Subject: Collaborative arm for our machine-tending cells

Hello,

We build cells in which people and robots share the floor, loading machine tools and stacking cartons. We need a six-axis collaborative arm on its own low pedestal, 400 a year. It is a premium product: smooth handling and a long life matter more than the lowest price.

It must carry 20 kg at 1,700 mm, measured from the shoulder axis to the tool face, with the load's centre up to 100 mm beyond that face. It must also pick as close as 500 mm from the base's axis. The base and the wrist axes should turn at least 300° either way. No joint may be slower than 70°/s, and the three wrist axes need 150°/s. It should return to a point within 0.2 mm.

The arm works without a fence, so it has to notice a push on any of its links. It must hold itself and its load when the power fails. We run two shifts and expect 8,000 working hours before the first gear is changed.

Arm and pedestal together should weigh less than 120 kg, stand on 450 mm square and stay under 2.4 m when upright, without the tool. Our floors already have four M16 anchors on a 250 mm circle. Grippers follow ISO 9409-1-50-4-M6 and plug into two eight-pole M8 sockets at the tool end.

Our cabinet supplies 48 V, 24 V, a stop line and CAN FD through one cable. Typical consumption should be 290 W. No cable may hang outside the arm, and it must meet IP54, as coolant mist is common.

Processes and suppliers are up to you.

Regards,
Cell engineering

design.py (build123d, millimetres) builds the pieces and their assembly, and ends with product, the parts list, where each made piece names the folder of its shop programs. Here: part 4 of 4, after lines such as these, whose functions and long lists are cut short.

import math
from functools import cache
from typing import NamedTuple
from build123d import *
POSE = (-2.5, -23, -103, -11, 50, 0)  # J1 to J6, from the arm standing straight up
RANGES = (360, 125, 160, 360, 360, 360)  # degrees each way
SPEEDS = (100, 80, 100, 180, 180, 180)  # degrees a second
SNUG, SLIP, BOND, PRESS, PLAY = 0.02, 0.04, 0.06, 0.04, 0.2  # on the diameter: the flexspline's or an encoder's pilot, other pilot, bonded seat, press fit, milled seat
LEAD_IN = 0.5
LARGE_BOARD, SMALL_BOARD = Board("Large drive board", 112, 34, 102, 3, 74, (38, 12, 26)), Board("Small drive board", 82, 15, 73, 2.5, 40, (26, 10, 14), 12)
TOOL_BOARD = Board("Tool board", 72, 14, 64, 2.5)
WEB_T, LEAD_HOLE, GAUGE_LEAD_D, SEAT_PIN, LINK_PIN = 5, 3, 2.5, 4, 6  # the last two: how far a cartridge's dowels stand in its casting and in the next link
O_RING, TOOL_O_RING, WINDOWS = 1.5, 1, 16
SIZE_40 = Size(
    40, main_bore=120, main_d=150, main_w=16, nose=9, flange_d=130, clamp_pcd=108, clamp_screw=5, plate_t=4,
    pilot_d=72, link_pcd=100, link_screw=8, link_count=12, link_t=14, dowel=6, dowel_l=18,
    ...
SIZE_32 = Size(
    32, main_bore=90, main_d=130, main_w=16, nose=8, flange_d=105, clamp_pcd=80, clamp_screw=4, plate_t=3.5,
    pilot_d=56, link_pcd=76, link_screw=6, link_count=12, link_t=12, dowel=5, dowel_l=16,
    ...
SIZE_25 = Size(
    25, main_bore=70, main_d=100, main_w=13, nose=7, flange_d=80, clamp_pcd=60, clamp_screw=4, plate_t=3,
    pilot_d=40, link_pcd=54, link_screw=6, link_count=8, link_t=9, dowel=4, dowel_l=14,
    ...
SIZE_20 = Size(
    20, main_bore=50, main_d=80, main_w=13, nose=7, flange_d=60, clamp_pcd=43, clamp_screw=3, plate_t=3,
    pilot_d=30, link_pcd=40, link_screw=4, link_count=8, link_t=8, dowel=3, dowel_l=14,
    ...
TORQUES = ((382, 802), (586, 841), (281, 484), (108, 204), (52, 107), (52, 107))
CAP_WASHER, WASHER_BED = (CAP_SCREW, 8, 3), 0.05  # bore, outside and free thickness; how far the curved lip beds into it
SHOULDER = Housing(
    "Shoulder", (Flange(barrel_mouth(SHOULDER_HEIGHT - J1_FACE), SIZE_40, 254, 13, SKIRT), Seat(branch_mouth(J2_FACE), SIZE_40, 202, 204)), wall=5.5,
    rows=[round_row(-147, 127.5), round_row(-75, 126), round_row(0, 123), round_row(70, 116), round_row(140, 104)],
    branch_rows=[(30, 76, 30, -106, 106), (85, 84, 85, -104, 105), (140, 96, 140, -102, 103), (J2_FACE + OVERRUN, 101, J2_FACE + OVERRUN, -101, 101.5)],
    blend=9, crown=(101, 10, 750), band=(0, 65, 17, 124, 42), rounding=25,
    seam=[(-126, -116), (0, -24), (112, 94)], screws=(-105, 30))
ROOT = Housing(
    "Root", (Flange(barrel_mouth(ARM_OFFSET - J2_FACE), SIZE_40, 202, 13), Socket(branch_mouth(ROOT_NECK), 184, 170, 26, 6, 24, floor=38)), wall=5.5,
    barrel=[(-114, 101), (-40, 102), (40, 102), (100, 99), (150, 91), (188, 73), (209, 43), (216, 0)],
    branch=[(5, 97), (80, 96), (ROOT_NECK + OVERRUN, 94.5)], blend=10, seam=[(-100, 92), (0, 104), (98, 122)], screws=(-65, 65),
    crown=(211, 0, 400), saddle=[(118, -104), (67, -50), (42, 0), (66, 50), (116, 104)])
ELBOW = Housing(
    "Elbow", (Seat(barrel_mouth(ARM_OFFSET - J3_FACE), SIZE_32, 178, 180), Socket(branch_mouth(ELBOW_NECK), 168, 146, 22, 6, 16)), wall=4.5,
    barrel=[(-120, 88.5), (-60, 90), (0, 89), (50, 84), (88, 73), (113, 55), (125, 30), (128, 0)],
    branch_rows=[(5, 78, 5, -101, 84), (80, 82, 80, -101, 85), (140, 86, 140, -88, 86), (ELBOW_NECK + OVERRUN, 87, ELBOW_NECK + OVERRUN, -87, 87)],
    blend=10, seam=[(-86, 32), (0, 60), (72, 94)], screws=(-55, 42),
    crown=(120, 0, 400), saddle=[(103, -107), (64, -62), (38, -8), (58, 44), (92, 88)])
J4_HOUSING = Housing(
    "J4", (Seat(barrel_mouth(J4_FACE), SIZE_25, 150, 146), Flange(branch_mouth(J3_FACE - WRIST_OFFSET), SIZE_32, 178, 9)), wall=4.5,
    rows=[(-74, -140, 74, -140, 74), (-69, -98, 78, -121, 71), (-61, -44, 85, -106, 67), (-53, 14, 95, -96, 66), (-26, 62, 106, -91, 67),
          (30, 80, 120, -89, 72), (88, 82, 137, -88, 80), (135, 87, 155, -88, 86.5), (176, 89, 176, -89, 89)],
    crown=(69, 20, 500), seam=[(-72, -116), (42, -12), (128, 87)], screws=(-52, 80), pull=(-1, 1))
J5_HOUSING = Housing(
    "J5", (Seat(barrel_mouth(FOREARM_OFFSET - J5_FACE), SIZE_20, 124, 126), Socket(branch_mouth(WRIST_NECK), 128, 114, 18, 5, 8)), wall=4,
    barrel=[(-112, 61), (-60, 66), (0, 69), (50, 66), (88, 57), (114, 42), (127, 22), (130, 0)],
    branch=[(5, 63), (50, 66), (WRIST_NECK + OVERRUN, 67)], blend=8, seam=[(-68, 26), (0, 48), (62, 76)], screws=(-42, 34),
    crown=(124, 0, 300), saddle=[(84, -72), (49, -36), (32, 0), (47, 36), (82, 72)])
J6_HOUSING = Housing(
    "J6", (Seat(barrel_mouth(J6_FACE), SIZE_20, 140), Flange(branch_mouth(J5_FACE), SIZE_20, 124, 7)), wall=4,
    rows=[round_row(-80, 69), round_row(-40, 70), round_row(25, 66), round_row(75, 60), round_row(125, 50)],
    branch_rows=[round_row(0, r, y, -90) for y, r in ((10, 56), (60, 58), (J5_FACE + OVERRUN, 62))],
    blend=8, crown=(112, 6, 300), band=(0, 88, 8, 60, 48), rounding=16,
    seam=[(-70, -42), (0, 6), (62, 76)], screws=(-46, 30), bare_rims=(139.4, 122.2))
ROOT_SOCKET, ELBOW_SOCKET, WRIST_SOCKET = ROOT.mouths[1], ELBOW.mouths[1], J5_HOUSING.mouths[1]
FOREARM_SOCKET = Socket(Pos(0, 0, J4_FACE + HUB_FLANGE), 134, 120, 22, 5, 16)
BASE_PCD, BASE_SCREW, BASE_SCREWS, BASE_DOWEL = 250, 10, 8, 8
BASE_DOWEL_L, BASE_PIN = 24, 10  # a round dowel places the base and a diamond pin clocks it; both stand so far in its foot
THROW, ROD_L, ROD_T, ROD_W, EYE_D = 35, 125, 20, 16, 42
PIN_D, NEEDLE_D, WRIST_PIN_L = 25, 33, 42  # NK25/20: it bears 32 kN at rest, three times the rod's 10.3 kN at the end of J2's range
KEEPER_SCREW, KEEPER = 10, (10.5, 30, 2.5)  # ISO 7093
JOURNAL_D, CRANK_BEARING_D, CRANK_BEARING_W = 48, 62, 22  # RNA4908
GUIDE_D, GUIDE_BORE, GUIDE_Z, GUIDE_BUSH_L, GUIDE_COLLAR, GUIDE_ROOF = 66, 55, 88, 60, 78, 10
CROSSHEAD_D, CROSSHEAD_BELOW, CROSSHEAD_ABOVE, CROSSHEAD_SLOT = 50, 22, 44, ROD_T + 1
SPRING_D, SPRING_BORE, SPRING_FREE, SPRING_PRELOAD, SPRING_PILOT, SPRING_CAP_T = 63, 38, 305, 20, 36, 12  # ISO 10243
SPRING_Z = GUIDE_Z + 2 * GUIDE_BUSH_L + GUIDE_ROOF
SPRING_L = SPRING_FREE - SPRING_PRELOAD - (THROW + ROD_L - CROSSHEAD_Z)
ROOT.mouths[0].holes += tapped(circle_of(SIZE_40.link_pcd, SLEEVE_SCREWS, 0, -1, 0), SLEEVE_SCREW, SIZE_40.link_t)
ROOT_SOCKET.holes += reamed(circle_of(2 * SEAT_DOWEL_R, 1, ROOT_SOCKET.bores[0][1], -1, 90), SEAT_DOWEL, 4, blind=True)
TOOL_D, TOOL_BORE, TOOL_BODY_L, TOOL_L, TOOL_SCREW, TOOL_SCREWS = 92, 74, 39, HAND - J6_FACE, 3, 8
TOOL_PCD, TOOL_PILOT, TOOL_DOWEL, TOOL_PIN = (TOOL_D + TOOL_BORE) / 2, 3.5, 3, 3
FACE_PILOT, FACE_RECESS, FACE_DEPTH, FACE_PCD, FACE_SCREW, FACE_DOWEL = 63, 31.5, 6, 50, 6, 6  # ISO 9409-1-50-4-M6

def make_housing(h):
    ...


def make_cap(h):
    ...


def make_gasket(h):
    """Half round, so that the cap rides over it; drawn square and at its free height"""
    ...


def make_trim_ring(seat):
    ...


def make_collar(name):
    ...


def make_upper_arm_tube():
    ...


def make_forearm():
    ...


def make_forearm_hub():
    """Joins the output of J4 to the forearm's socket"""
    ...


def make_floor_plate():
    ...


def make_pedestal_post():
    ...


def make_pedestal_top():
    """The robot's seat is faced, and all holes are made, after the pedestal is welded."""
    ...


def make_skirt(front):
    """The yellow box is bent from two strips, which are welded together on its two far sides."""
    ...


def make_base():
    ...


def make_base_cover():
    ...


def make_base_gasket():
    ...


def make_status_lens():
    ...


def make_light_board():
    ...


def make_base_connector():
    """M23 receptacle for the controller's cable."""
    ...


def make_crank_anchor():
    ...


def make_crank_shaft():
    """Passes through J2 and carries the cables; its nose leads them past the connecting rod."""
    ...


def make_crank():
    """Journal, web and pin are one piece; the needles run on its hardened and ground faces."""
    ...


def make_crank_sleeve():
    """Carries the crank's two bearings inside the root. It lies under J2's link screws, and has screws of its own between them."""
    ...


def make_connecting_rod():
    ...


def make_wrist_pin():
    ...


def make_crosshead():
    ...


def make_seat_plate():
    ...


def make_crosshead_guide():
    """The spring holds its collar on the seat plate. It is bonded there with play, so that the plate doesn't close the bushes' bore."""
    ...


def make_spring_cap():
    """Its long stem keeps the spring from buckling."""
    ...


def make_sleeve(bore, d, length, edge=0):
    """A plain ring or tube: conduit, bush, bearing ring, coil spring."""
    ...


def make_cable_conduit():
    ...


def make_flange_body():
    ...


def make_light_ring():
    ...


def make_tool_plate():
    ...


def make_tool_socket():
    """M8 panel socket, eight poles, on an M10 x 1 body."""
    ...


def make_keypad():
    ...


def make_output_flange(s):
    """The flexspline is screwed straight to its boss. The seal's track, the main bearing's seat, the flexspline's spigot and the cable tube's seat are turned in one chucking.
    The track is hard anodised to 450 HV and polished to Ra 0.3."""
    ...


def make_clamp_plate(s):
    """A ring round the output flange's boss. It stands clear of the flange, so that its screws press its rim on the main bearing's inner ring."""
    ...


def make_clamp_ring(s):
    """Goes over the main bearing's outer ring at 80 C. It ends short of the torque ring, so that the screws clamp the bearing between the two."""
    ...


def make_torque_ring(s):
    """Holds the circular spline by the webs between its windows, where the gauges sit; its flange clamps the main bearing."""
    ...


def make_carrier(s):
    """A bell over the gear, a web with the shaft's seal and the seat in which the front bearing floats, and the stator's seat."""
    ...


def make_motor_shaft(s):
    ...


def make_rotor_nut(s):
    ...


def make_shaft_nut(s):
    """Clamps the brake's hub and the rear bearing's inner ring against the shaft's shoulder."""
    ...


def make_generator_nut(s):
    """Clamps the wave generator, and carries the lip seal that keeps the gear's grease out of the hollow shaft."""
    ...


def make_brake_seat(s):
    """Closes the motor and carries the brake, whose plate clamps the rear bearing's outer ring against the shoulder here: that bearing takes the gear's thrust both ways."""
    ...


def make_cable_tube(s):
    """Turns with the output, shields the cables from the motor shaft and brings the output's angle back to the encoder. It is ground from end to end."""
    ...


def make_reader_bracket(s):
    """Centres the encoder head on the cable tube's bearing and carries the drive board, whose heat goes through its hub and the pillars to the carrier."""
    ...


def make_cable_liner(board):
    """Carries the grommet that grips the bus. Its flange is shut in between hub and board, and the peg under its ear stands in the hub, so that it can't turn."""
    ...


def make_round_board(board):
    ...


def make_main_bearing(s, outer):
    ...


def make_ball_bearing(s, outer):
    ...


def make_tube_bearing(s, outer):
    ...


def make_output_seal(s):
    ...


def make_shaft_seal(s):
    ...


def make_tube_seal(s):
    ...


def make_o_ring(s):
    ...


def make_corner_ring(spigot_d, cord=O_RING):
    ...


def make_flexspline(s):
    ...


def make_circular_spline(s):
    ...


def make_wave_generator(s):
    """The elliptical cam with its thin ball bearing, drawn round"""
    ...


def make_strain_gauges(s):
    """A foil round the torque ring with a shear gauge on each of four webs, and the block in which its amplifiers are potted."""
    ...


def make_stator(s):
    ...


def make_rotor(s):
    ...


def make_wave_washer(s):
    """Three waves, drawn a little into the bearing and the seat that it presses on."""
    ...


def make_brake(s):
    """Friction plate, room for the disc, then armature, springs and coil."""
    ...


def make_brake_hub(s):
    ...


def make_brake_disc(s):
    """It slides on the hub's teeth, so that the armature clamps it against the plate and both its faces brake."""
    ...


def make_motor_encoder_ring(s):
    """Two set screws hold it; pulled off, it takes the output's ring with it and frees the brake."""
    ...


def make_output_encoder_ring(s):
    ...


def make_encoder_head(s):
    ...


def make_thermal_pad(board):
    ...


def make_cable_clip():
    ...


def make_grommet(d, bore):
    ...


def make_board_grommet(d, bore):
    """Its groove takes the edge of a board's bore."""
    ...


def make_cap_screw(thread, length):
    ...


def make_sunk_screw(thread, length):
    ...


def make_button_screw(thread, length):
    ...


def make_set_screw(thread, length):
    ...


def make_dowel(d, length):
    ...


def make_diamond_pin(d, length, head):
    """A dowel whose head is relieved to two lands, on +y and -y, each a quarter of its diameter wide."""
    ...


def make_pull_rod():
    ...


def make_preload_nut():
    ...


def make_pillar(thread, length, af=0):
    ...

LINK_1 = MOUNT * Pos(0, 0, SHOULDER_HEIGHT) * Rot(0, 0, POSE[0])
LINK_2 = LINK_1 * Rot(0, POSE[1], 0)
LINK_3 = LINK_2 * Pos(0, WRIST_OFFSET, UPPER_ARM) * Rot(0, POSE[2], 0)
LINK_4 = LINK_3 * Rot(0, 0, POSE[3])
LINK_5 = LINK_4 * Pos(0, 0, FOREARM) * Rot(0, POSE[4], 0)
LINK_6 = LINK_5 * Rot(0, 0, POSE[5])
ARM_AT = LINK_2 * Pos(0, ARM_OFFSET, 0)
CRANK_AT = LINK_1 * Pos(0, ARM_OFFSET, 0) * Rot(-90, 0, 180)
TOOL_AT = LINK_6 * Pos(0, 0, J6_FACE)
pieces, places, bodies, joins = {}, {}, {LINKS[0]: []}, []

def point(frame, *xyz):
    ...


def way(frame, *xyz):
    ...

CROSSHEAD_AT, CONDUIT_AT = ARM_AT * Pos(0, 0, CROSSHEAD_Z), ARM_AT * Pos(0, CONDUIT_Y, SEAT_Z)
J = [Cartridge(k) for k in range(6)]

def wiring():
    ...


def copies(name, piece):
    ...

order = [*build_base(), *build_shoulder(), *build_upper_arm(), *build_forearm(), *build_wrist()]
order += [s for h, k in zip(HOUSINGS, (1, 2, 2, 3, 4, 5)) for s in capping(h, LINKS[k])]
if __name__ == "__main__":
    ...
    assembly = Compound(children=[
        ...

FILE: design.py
        *copies("Large thermal pad", make_thermal_pad(LARGE_BOARD)),  # Large thermal pad
        *copies("Small thermal pad", make_thermal_pad(SMALL_BOARD)),  # Small thermal pad
        *copies("Lead potting", make_sleeve(GAUGE_LEAD_D, LEAD_HOLE, WEB_T)),  # Lead potting
        *copies("Large drive board", make_round_board(LARGE_BOARD)),  # Large drive board
        *copies("Small cable liner", make_cable_liner(SMALL_BOARD)),  # Small cable liner
        *copies("Small drive board", make_round_board(SMALL_BOARD)),  # Small drive board
        *copies("Floor plate", make_floor_plate()),  # Floor plate
        *copies("Pedestal top", make_pedestal_top()),  # Pedestal top
        *copies("Pedestal post", make_pedestal_post()),  # Pedestal post
        *copies("Front skirt", make_skirt(front=True)),  # Front skirt
        *copies("Rear skirt", make_skirt(front=False)),  # Rear skirt
        *copies("Base", make_base()),  # Base
        *copies("Status lens", make_status_lens()),  # Status lens
        *copies("Base gasket", make_base_gasket()),  # Base gasket
        *copies("Light board", make_light_board()),  # Light board
        *copies("Base connector", make_base_connector()),  # Base connector
        *copies("Base cover", make_base_cover()),  # Base cover
        *copies("Shoulder housing", make_housing(SHOULDER)),  # Shoulder housing
        *copies("J2 silver ring", make_trim_ring(SHOULDER.mouths[1])),  # J2 silver ring
        *copies("Root housing", make_housing(ROOT)),  # Root housing
        *copies("Elbow housing", make_housing(ELBOW)),  # Elbow housing
        *copies("Upper arm tube", make_upper_arm_tube()),  # Upper arm tube
        *copies("Root collar", make_collar("Root")),  # Root collar
        *copies("Elbow collar", make_collar("Elbow")),  # Elbow collar
        *copies("Root O ring", make_corner_ring(ROOT_SOCKET.spigot_d)),  # Root O ring
        *copies("Elbow O ring", make_corner_ring(ELBOW_SOCKET.spigot_d)),  # Elbow O ring
        *copies("Crank sleeve", make_crank_sleeve()),  # Crank sleeve
        *copies("Crank", make_crank()),  # Crank
        *copies("Crank shaft", make_crank_shaft()),  # Crank shaft
        *copies("Crank anchor", make_crank_anchor()),  # Crank anchor
        *copies("Keeper washer", make_sleeve(*KEEPER)),  # Keeper washer
        *copies("Crank bearing", make_sleeve(JOURNAL_D + SLIP, CRANK_BEARING_D, CRANK_BEARING_W, LEAD_IN)),  # Crank bearing
        *copies("Crosshead", make_crosshead()),  # Crosshead
        *copies("Connecting rod", make_connecting_rod()),  # Connecting rod
        *copies("Needle bearing 25", make_sleeve(PIN_D + SLIP, NEEDLE_D, ROD_T, LEAD_IN)),  # Needle bearing 25
        *copies("Wrist pin", make_wrist_pin()),  # Wrist pin
        *copies("Pull rod", make_pull_rod()),  # Pull rod
        *copies("Seat plate", make_seat_plate()),  # Seat plate
        *copies("Crosshead guide", make_crosshead_guide()),  # Crosshead guide
        *copies("Guide bush", make_sleeve(CROSSHEAD_D, GUIDE_BORE, GUIDE_BUSH_L, LEAD_IN)),  # Guide bush
        *copies("Cable conduit", make_cable_conduit()),  # Cable conduit
        *copies("Compensator spring", make_sleeve(SPRING_BORE, SPRING_D, SPRING_L)),  # Compensator spring
        *copies("Spring cap", make_spring_cap()),  # Spring cap
        *copies("Preload nut", make_preload_nut()),  # Preload nut
        *copies("J3 silver ring", make_trim_ring(ELBOW.mouths[0])),  # J3 silver ring
        *copies("Forearm hub", make_forearm_hub()),  # Forearm hub
        *copies("Forearm", make_forearm()),  # Forearm
        *copies("J5 housing", make_housing(J5_HOUSING)),  # J5 housing
        *copies("Forearm collar", make_collar("Forearm")),  # Forearm collar
        *copies("Wrist collar", make_collar("Wrist")),  # Wrist collar
        *copies("Forearm O ring", make_corner_ring(FOREARM_SOCKET.spigot_d)),  # Forearm O ring
        *copies("Wrist O ring", make_corner_ring(WRIST_SOCKET.spigot_d)),  # Wrist O ring
        *copies("Cable clip", make_cable_clip()),  # Cable clip
        *copies("J4 housing", make_housing(J4_HOUSING)),  # J4 housing
        *copies("J4 trim ring", make_trim_ring(J4_HOUSING.mouths[0])),  # J4 trim ring
        *copies("J5 silver ring", make_trim_ring(J5_HOUSING.mouths[0])),  # J5 silver ring
        *copies("J6 housing", make_housing(J6_HOUSING)),  # J6 housing
        *copies("Keypad", make_keypad()),  # Keypad
        *copies("Flange body", make_flange_body()),  # Flange body
        *copies("Light ring", make_light_ring()),  # Light ring
        *copies("Tool socket", make_tool_socket()),  # Tool socket
        *copies("Tool plate", make_tool_plate()),  # Tool plate
        *copies("Tool O ring", make_corner_ring(TOOL_BORE, TOOL_O_RING)),  # Tool O ring
        *copies("Tool board", make_round_board(TOOL_BOARD)),  # Tool board
        *copies("Shoulder gasket", make_gasket(SHOULDER)),  # Shoulder gasket
        *copies("Shoulder cap", make_cap(SHOULDER)),  # Shoulder cap
        *copies("Sealing washer", make_sleeve(*CAP_WASHER)),  # Sealing washer
        *copies("Root gasket", make_gasket(ROOT)),  # Root gasket
        *copies("Root cap", make_cap(ROOT)),  # Root cap
        *copies("Elbow gasket", make_gasket(ELBOW)),  # Elbow gasket
        *copies("Elbow cap", make_cap(ELBOW)),  # Elbow cap
        *copies("J4 gasket", make_gasket(J4_HOUSING)),  # J4 gasket
        *copies("J4 cap", make_cap(J4_HOUSING)),  # J4 cap
        *copies("J5 gasket", make_gasket(J5_HOUSING)),  # J5 gasket
        *copies("J5 cap", make_cap(J5_HOUSING)),  # J5 cap
        *copies("J6 gasket", make_gasket(J6_HOUSING)),  # J6 gasket
        *copies("J6 cap", make_cap(J6_HOUSING)),  # J6 cap
        *copies("Output flange 40", make_output_flange(SIZE_40)),  # Output flange 40
        *copies("Main bearing inner 40", make_main_bearing(SIZE_40, outer=False)),  # Main bearing inner 40
        *copies("Main bearing outer 40", make_main_bearing(SIZE_40, outer=True)),  # Main bearing outer 40
        *copies("Clamp plate 40", make_clamp_plate(SIZE_40)),  # Clamp plate 40
        *copies("Flexspline 40 i120", make_flexspline(SIZE_40)),  # Flexspline 40 i120
        *copies("Cable tube 40", make_cable_tube(SIZE_40)),  # Cable tube 40
        *copies("Torque ring 40", make_torque_ring(SIZE_40)),  # Torque ring 40
        *copies("Strain gauges 40", make_strain_gauges(SIZE_40)),  # Strain gauges 40
        *copies("Circular spline 40 i120", make_circular_spline(SIZE_40)),  # Circular spline 40 i120
        *copies("Carrier 40", make_carrier(SIZE_40)),  # Carrier 40
        *copies("Motor shaft 40", make_motor_shaft(SIZE_40)),  # Motor shaft 40
        *copies("Rotor nut 40", make_rotor_nut(SIZE_40)),  # Rotor nut 40
        *copies("Rotor 40", make_rotor(SIZE_40)),  # Rotor 40
        *copies("Stator 40", make_stator(SIZE_40)),  # Stator 40
        *copies("Ball bearing inner 40", make_ball_bearing(SIZE_40, outer=False)),  # Ball bearing inner 40
        *copies("Ball bearing outer 40", make_ball_bearing(SIZE_40, outer=True)),  # Ball bearing outer 40
        *copies("Generator nut 40", make_generator_nut(SIZE_40)),  # Generator nut 40
        *copies("Shaft nut 40", make_shaft_nut(SIZE_40)),  # Shaft nut 40
        *copies("Brake hub 40", make_brake_hub(SIZE_40)),  # Brake hub 40
        *copies("Tube seal 40", make_tube_seal(SIZE_40)),  # Tube seal 40
        *copies("Tube bearing inner 40", make_tube_bearing(SIZE_40, outer=False)),  # Tube bearing inner 40
        *copies("Tube bearing outer 40", make_tube_bearing(SIZE_40, outer=True)),  # Tube bearing outer 40
        *copies("Shaft seal 40", make_shaft_seal(SIZE_40)),  # Shaft seal 40
        *copies("Wave washer 40", make_wave_washer(SIZE_40)),  # Wave washer 40
        *copies("Brake seat 40", make_brake_seat(SIZE_40)),  # Brake seat 40
        *copies("Wave generator 40 i120", make_wave_generator(SIZE_40)),  # Wave generator 40 i120
        *copies("Clamp ring 40", make_clamp_ring(SIZE_40)),  # Clamp ring 40
        *copies("Output seal 40", make_output_seal(SIZE_40)),  # Output seal 40
        *copies("O ring 40", make_o_ring(SIZE_40)),  # O ring 40
        *copies("Brake 40", make_brake(SIZE_40)),  # Brake 40
        *copies("Brake disc 40", make_brake_disc(SIZE_40)),  # Brake disc 40
        *copies("Motor encoder ring 40", make_motor_encoder_ring(SIZE_40)),  # Motor encoder ring 40
        *copies("Output encoder ring 40", make_output_encoder_ring(SIZE_40)),  # Output encoder ring 40
        *copies("Encoder head 40", make_encoder_head(SIZE_40)),  # Encoder head 40
        *copies("Reader bracket 40", make_reader_bracket(SIZE_40)),  # Reader bracket 40
        *copies("Flexspline 40 i160", make_flexspline(SIZE_40)),  # Flexspline 40 i160
        *copies("Circular spline 40 i160", make_circular_spline(SIZE_40)),  # Circular spline 40 i160
        *copies("Wave generator 40 i160", make_wave_generator(SIZE_40)),  # Wave generator 40 i160
        *copies("Output flange 32", make_output_flange(SIZE_32)),  # Output flange 32
        *copies("Main bearing inner 32", make_main_bearing(SIZE_32, outer=False)),  # Main bearing inner 32
        *copies("Main bearing outer 32", make_main_bearing(SIZE_32, outer=True)),  # Main bearing outer 32
        *copies("Clamp plate 32", make_clamp_plate(SIZE_32)),  # Clamp plate 32
        *copies("Flexspline 32 i160", make_flexspline(SIZE_32)),  # Flexspline 32 i160
        *copies("Cable tube 32", make_cable_tube(SIZE_32)),  # Cable tube 32
        *copies("Torque ring 32", make_torque_ring(SIZE_32)),  # Torque ring 32
        *copies("Strain gauges 32", make_strain_gauges(SIZE_32)),  # Strain gauges 32
        *copies("Circular spline 32 i160", make_circular_spline(SIZE_32)),  # Circular spline 32 i160
        *copies("Carrier 32", make_carrier(SIZE_32)),  # Carrier 32
        *copies("Motor shaft 32", make_motor_shaft(SIZE_32)),  # Motor shaft 32
        *copies("Rotor nut 32", make_rotor_nut(SIZE_32)),  # Rotor nut 32
        *copies("Rotor 32", make_rotor(SIZE_32)),  # Rotor 32
        *copies("Stator 32", make_stator(SIZE_32)),  # Stator 32
        *copies("Ball bearing inner 32", make_ball_bearing(SIZE_32, outer=False)),  # Ball bearing inner 32
        *copies("Ball bearing outer 32", make_ball_bearing(SIZE_32, outer=True)),  # Ball bearing outer 32
        *copies("Generator nut 32", make_generator_nut(SIZE_32)),  # Generator nut 32
        *copies("Shaft nut 32", make_shaft_nut(SIZE_32)),  # Shaft nut 32
        *copies("Brake hub 32", make_brake_hub(SIZE_32)),  # Brake hub 32
        *copies("Tube seal 32", make_tube_seal(SIZE_32)),  # Tube seal 32
        *copies("Tube bearing inner 32", make_tube_bearing(SIZE_32, outer=False)),  # Tube bearing inner 32
        *copies("Tube bearing outer 32", make_tube_bearing(SIZE_32, outer=True)),  # Tube bearing outer 32
        *copies("Shaft seal 32", make_shaft_seal(SIZE_32)),  # Shaft seal 32
        *copies("Wave washer 32", make_wave_washer(SIZE_32)),  # Wave washer 32
        *copies("Brake seat 32", make_brake_seat(SIZE_32)),  # Brake seat 32
        *copies("Wave generator 32 i160", make_wave_generator(SIZE_32)),  # Wave generator 32 i160
        *copies("Clamp ring 32", make_clamp_ring(SIZE_32)),  # Clamp ring 32
        *copies("Output seal 32", make_output_seal(SIZE_32)),  # Output seal 32
        *copies("O ring 32", make_o_ring(SIZE_32)),  # O ring 32
        *copies("Brake 32", make_brake(SIZE_32)),  # Brake 32
        *copies("Brake disc 32", make_brake_disc(SIZE_32)),  # Brake disc 32
        *copies("Motor encoder ring 32", make_motor_encoder_ring(SIZE_32)),  # Motor encoder ring 32
        *copies("Output encoder ring 32", make_output_encoder_ring(SIZE_32)),  # Output encoder ring 32
        *copies("Encoder head 32", make_encoder_head(SIZE_32)),  # Encoder head 32
        *copies("Reader bracket 32", make_reader_bracket(SIZE_32)),  # Reader bracket 32
        *copies("Output flange 25", make_output_flange(SIZE_25)),  # Output flange 25
        *copies("Main bearing inner 25", make_main_bearing(SIZE_25, outer=False)),  # Main bearing inner 25
        *copies("Main bearing outer 25", make_main_bearing(SIZE_25, outer=True)),  # Main bearing outer 25
        *copies("Clamp plate 25", make_clamp_plate(SIZE_25)),  # Clamp plate 25
        *copies("Flexspline 25 i100", make_flexspline(SIZE_25)),  # Flexspline 25 i100
        *copies("Cable tube 25", make_cable_tube(SIZE_25)),  # Cable tube 25
        *copies("Torque ring 25", make_torque_ring(SIZE_25)),  # Torque ring 25
        *copies("Strain gauges 25", make_strain_gauges(SIZE_25)),  # Strain gauges 25
        *copies("Circular spline 25 i100", make_circular_spline(SIZE_25)),  # Circular spline 25 i100
        *copies("Carrier 25", make_carrier(SIZE_25)),  # Carrier 25
        *copies("Motor shaft 25", make_motor_shaft(SIZE_25)),  # Motor shaft 25
        *copies("Rotor nut 25", make_rotor_nut(SIZE_25)),  # Rotor nut 25
        *copies("Rotor 25", make_rotor(SIZE_25)),  # Rotor 25
        *copies("Stator 25", make_stator(SIZE_25)),  # Stator 25
        *copies("Ball bearing inner 25", make_ball_bearing(SIZE_25, outer=False)),  # Ball bearing inner 25
        *copies("Ball bearing outer 25", make_ball_bearing(SIZE_25, outer=True)),  # Ball bearing outer 25
        *copies("Generator nut 25", make_generator_nut(SIZE_25)),  # Generator nut 25
        *copies("Shaft nut 25", make_shaft_nut(SIZE_25)),  # Shaft nut 25
        *copies("Brake hub 25", make_brake_hub(SIZE_25)),  # Brake hub 25
        *copies("Tube seal 25", make_tube_seal(SIZE_25)),  # Tube seal 25
        *copies("Tube bearing inner 25", make_tube_bearing(SIZE_25, outer=False)),  # Tube bearing inner 25
        *copies("Tube bearing outer 25", make_tube_bearing(SIZE_25, outer=True)),  # Tube bearing outer 25
        *copies("Shaft seal 25", make_shaft_seal(SIZE_25)),  # Shaft seal 25
        *copies("Wave washer 25", make_wave_washer(SIZE_25)),  # Wave washer 25
        *copies("Brake seat 25", make_brake_seat(SIZE_25)),  # Brake seat 25
        *copies("Wave generator 25 i100", make_wave_generator(SIZE_25)),  # Wave generator 25 i100
        *copies("Clamp ring 25", make_clamp_ring(SIZE_25)),  # Clamp ring 25
        *copies("Output seal 25", make_output_seal(SIZE_25)),  # Output seal 25
        *copies("O ring 25", make_o_ring(SIZE_25)),  # O ring 25
        *copies("Brake 25", make_brake(SIZE_25)),  # Brake 25
        *copies("Brake disc 25", make_brake_disc(SIZE_25)),  # Brake disc 25
        *copies("Motor encoder ring 25", make_motor_encoder_ring(SIZE_25)),  # Motor encoder ring 25
        *copies("Output encoder ring 25", make_output_encoder_ring(SIZE_25)),  # Output encoder ring 25
        *copies("Encoder head 25", make_encoder_head(SIZE_25)),  # Encoder head 25
        *copies("Reader bracket 25", make_reader_bracket(SIZE_25)),  # Reader bracket 25
        *copies("Output flange 20", make_output_flange(SIZE_20)),  # Output flange 20
        *copies("Main bearing inner 20", make_main_bearing(SIZE_20, outer=False)),  # Main bearing inner 20
        *copies("Main bearing outer 20", make_main_bearing(SIZE_20, outer=True)),  # Main bearing outer 20
        *copies("Clamp plate 20", make_clamp_plate(SIZE_20)),  # Clamp plate 20
        *copies("Flexspline 20 i100", make_flexspline(SIZE_20)),  # Flexspline 20 i100
        *copies("Cable tube 20", make_cable_tube(SIZE_20)),  # Cable tube 20
        *copies("Torque ring 20", make_torque_ring(SIZE_20)),  # Torque ring 20
        *copies("Strain gauges 20", make_strain_gauges(SIZE_20)),  # Strain gauges 20
        *copies("Circular spline 20 i100", make_circular_spline(SIZE_20)),  # Circular spline 20 i100
        *copies("Carrier 20", make_carrier(SIZE_20)),  # Carrier 20
        *copies("Motor shaft 20", make_motor_shaft(SIZE_20)),  # Motor shaft 20
        *copies("Rotor nut 20", make_rotor_nut(SIZE_20)),  # Rotor nut 20
        *copies("Rotor 20", make_rotor(SIZE_20)),  # Rotor 20
        *copies("Stator 20", make_stator(SIZE_20)),  # Stator 20
        *copies("Ball bearing inner 20", make_ball_bearing(SIZE_20, outer=False)),  # Ball bearing inner 20

        *copies("Ball bearing outer 20", make_ball_bearing(SIZE_20, outer=True)),  # Ball bearing outer 20
        *copies("Generator nut 20", make_generator_nut(SIZE_20)),  # Generator nut 20
        *copies("Shaft nut 20", make_shaft_nut(SIZE_20)),  # Shaft nut 20
        *copies("Brake hub 20", make_brake_hub(SIZE_20)),  # Brake hub 20
        *copies("Tube seal 20", make_tube_seal(SIZE_20)),  # Tube seal 20
        *copies("Tube bearing inner 20", make_tube_bearing(SIZE_20, outer=False)),  # Tube bearing inner 20
        *copies("Tube bearing outer 20", make_tube_bearing(SIZE_20, outer=True)),  # Tube bearing outer 20
        *copies("Shaft seal 20", make_shaft_seal(SIZE_20)),  # Shaft seal 20
        *copies("Wave washer 20", make_wave_washer(SIZE_20)),  # Wave washer 20
        *copies("Brake seat 20", make_brake_seat(SIZE_20)),  # Brake seat 20
        *copies("Wave generator 20 i100", make_wave_generator(SIZE_20)),  # Wave generator 20 i100
        *copies("Clamp ring 20", make_clamp_ring(SIZE_20)),  # Clamp ring 20
        *copies("Output seal 20", make_output_seal(SIZE_20)),  # Output seal 20
        *copies("O ring 20", make_o_ring(SIZE_20)),  # O ring 20
        *copies("Brake 20", make_brake(SIZE_20)),  # Brake 20
        *copies("Brake disc 20", make_brake_disc(SIZE_20)),  # Brake disc 20
        *copies("Motor encoder ring 20", make_motor_encoder_ring(SIZE_20)),  # Motor encoder ring 20
        *copies("Output encoder ring 20", make_output_encoder_ring(SIZE_20)),  # Output encoder ring 20
        *copies("Encoder head 20", make_encoder_head(SIZE_20)),  # Encoder head 20
        *copies("Reader bracket 20", make_reader_bracket(SIZE_20)),  # Reader bracket 20
        *copies("Button screw M3x6", make_button_screw(3, 6)),  # Button screw M3x6
        *copies("Button screw M5x10", make_button_screw(5, 10)),  # Button screw M5x10
        *copies("Cap screw M2x6", make_cap_screw(2, 6)),  # Cap screw M2x6
        *copies("Cap screw M2.5x5", make_cap_screw(2.5, 5)),  # Cap screw M2.5x5
        *copies("Cap screw M2.5x8", make_cap_screw(2.5, 8)),  # Cap screw M2.5x8
        *copies("Cap screw M2.5x22", make_cap_screw(2.5, 22)),  # Cap screw M2.5x22
        *copies("Cap screw M3x5", make_cap_screw(3, 5)),  # Cap screw M3x5
        *copies("Cap screw M3x8", make_cap_screw(3, 8)),  # Cap screw M3x8
        *copies("Cap screw M3x10", make_cap_screw(3, 10)),  # Cap screw M3x10
        *copies("Cap screw M3x22", make_cap_screw(3, 22)),  # Cap screw M3x22
        *copies("Cap screw M3x25", make_cap_screw(3, 25)),  # Cap screw M3x25
        *copies("Cap screw M4x10", make_cap_screw(4, 10)),  # Cap screw M4x10
        *copies("Cap screw M4x12", make_cap_screw(4, 12)),  # Cap screw M4x12
        *copies("Cap screw M4x14", make_cap_screw(4, 14)),  # Cap screw M4x14
        *copies("Cap screw M4x25", make_cap_screw(4, 25)),  # Cap screw M4x25
        *copies("Cap screw M4x30", make_cap_screw(4, 30)),  # Cap screw M4x30
        *copies("Cap screw M5x14", make_cap_screw(5, 14)),  # Cap screw M5x14
        *copies("Cap screw M5x16", make_cap_screw(5, 16)),  # Cap screw M5x16
        *copies("Cap screw M5x20", make_cap_screw(5, 20)),  # Cap screw M5x20
        *copies("Cap screw M5x35", make_cap_screw(5, 35)),  # Cap screw M5x35
        *copies("Cap screw M6x18", make_cap_screw(6, 18)),  # Cap screw M6x18
        *copies("Cap screw M6x20", make_cap_screw(6, 20)),  # Cap screw M6x20
        *copies("Cap screw M6x22", make_cap_screw(6, 22)),  # Cap screw M6x22
        *copies("Cap screw M6x40", make_cap_screw(6, 40)),  # Cap screw M6x40
        *copies("Cap screw M8x22", make_cap_screw(8, 22)),  # Cap screw M8x22
        *copies("Cap screw M8x25", make_cap_screw(8, 25)),  # Cap screw M8x25
        *copies("Cap screw M8x35", make_cap_screw(8, 35)),  # Cap screw M8x35
        *copies("Cap screw M8x50", make_cap_screw(8, 50)),  # Cap screw M8x50
        *copies("Cap screw M10x16", make_cap_screw(10, 16)),  # Cap screw M10x16
        *copies("Cap screw M10x30", make_cap_screw(10, 30)),  # Cap screw M10x30
        *copies("Cap screw M10x35", make_cap_screw(10, 35)),  # Cap screw M10x35
        *copies("Diamond pin 3x8", make_diamond_pin(3, 8, TOOL_PIN)),  # Diamond pin 3x8
        *copies("Diamond pin 3x12", make_diamond_pin(3, 12, LINK_PIN)),  # Diamond pin 3x12
        *copies("Diamond pin 3x14", make_diamond_pin(3, 14, SEAT_PIN)),  # Diamond pin 3x14
        *copies("Diamond pin 4x12", make_diamond_pin(4, 12, LINK_PIN)),  # Diamond pin 4x12
        *copies("Diamond pin 4x14", make_diamond_pin(4, 14, SEAT_PIN)),  # Diamond pin 4x14
        *copies("Diamond pin 5x12", make_diamond_pin(5, 12, LINK_PIN)),  # Diamond pin 5x12
        *copies("Diamond pin 5x16", make_diamond_pin(5, 16, SEAT_PIN)),  # Diamond pin 5x16
        *copies("Diamond pin 6x12", make_diamond_pin(6, 12, LINK_PIN)),  # Diamond pin 6x12
        *copies("Diamond pin 6x18", make_diamond_pin(6, 18, SEAT_PIN)),  # Diamond pin 6x18
        *copies("Diamond pin 8x24", make_diamond_pin(BASE_DOWEL, BASE_DOWEL_L, BASE_PIN)),  # Diamond pin 8x24
        *copies("Dowel 4x12", make_dowel(4, 12)),  # Dowel 4x12
        *copies("Dowel 8x24", make_dowel(BASE_DOWEL, BASE_DOWEL_L)),  # Dowel 8x24
        *copies("Grommet 12x2.2", make_grommet(12, 2.2)),  # Grommet 12x2.2
        *copies("Grommet 12x3.8", make_grommet(12, 3.8)),  # Grommet 12x3.8
        *copies("Grommet 12x8", make_grommet(12, 8)),  # Grommet 12x8
        *copies("Grommet 13x4.5", make_grommet(13, 4.5)),  # Grommet 13x4.5
        *copies("Grommet 14x2.2", make_board_grommet(14, 2.2)),  # Grommet 14x2.2
        *copies("Grommet 17x13", make_grommet(17, 13)),  # Grommet 17x13
        *copies("Grommet 18x4.5", make_grommet(18, 4.5)),  # Grommet 18x4.5
        *copies("Grommet 18x12", make_grommet(18, 12)),  # Grommet 18x12
        *copies("Grommet 22x18", make_grommet(22, 18)),  # Grommet 22x18
        *copies("Grommet 31x3.8", make_grommet(31, 3.8)),  # Grommet 31x3.8
        *copies("Grommet 31x4.5", make_grommet(31, 4.5)),  # Grommet 31x4.5
        *copies("Grommet 32x28", make_grommet(32, 28)),  # Grommet 32x28
        *copies("Pillar M2.5x5", make_pillar(2.5, 5)),  # Pillar M2.5x5
        *copies("Pillar M2.5x6", make_pillar(2.5, 6)),  # Pillar M2.5x6
        *copies("Pillar M2.5x32", make_pillar(2.5, 32, SIZE_20.pillar_af)),  # Pillar M2.5x32
        *copies("Pillar M3x5", make_pillar(3, 5)),  # Pillar M3x5
        *copies("Pillar M3x33", make_pillar(3, 33, SIZE_25.pillar_af)),  # Pillar M3x33
        *copies("Pillar M3x34", make_pillar(3, 34, SIZE_32.pillar_af)),  # Pillar M3x34
        *copies("Pillar M4x35", make_pillar(4, 35, SIZE_40.pillar_af)),  # Pillar M4x35
        *copies("Set screw M2x8", make_set_screw(2, 8)),  # Set screw M2x8
        *copies("Set screw M6x8", make_set_screw(6, 8)),  # Set screw M6x8
        *copies("Set screw M6x12", make_set_screw(6, 12)),  # Set screw M6x12
        *copies("Sunk screw M3x10", make_sunk_screw(3, 10)),  # Sunk screw M3x10
        *copies("Sunk screw M4x10", make_sunk_screw(4, 10)),  # Sunk screw M4x10
        *copies("Sunk screw M4x12", make_sunk_screw(4, 12)),  # Sunk screw M4x12
        *copies("Sunk screw M5x14", make_sunk_screw(5, 14)),  # Sunk screw M5x14
        *copies("Sunk screw M6x16", make_sunk_screw(6, 16)),  # Sunk screw M6x16
        *copies("Sunk screw M6x20", make_sunk_screw(6, 20)),  # Sunk screw M6x20
    ])

    axes = [(link, (0, 0, 1) if k in (0, 3, 5) else (0, 1, 0)) for k, link in enumerate((LINK_1, LINK_2, LINK_3, LINK_4, LINK_5, LINK_6))]
    product = {
        "name": "Six-axis collaborative arm, 20 kg at 1,700 mm, on a pedestal",
        "yearly": 400,
        "pieces": pieces,
        "bodies": bodies,
        "joins": joins,
        "joints": [
            *[{"name": j.name, "type": "hinge", "on": j.fixed, "moves": j.driven, "at": point(j.at, 0, 0, j.size.nose + j.size.main_w / 2), "axis": way(link, axis),
               "range": [-limit - angle, limit - angle]} for j, (link, axis), limit, angle in zip(J, axes, RANGES, POSE)],
            *[{"name": j.fast, "type": "hinge", "on": j.fixed, "moves": j.fast, "at": point(j.at, 0, 0, j.size.z_stack), "axis": way(link, axis)} for j, (link, axis) in zip(J, axes)],
            {"name": "crosshead", "type": "slide", "on": "upper arm", "moves": "pull rod", "at": point(CROSSHEAD_AT, 0, 0, 0), "axis": way(ARM_AT, 0, 0, 1)},
            {"name": "wrist pin", "type": "hinge", "on": "pull rod", "moves": "connecting rod", "at": point(CROSSHEAD_AT, 0, 0, 0), "axis": way(ARM_AT, 0, 1, 0)}],
        "loops": [{"between": ["connecting rod", "shoulder"], "at": point(CRANK_AT, 0, THROW, 0), "axis": way(CRANK_AT, 0, 0, 1)}],
        "couples": [{"follows": j.fast, "drive": j.name, "ratio": -j.ratio, "between": [j.generator, j.flexspline], "unit": True} for j in J],
        "springs": [{"copy": "Compensator spring-1", "from": ["upper arm", point(ARM_AT, 0, 0, SPRING_Z)], "to": ["pull rod", point(ARM_AT, 0, 0, SPRING_Z + SPRING_L)]}],
        "drives": [{"joint": j.name, "by": [j.stator, j.rotor], "rated": rated, "peak": peak, "speed": speed, "brake": True} for j, (rated, peak), speed in zip(J, TORQUES, SPEEDS)],
        "tools": [{"on": "Tool plate-1", "at": point(TOOL_AT, 0, 0, TOOL_L), "payload_kg": 20}],
        "harnesses": wiring(),  # rails, currents and the stop circuit are listed under Wiring
        "order": order,
        "show": [{"move": {"J1": 30, "J2": -20, "J3": 10, "J4": 11, "J5": -94, "J6": 120}, "seconds": 1.1},
                 {"move": {"J2": 12, "J3": 25, "J5": -141, "J6": 180}, "seconds": 0.8},
                 {"move": {"J1": 150, "J6": -30}, "seconds": 1.9},
                 {"move": {"J2": -32, "J3": 40, "J5": -112, "J6": -180}, "seconds": 1.4},
                 {"move": {"J1": 75, "J2": 15, "J3": 30, "J4": 90, "J5": -60, "J6": -90}, "seconds": 1.2},
                 {"move": {"J1": 0, "J2": 0, "J3": 0, "J4": 0, "J5": 0, "J6": 0}, "seconds": 1.2}],
        "stands": False,
        "mounted": ["Floor plate-1"],  # on four M16 floor anchors
        "spec": {"grams": 75000 + 32000, "volts": 48, "watts": 290, "ip": 54,
                 "mates": [["Tool plate-1", f"PCD {FACE_PCD}"]], "loads": [{"on": "Tool plate-1", "newtons": 200, "way": [0, 0, -1]}]},
    }
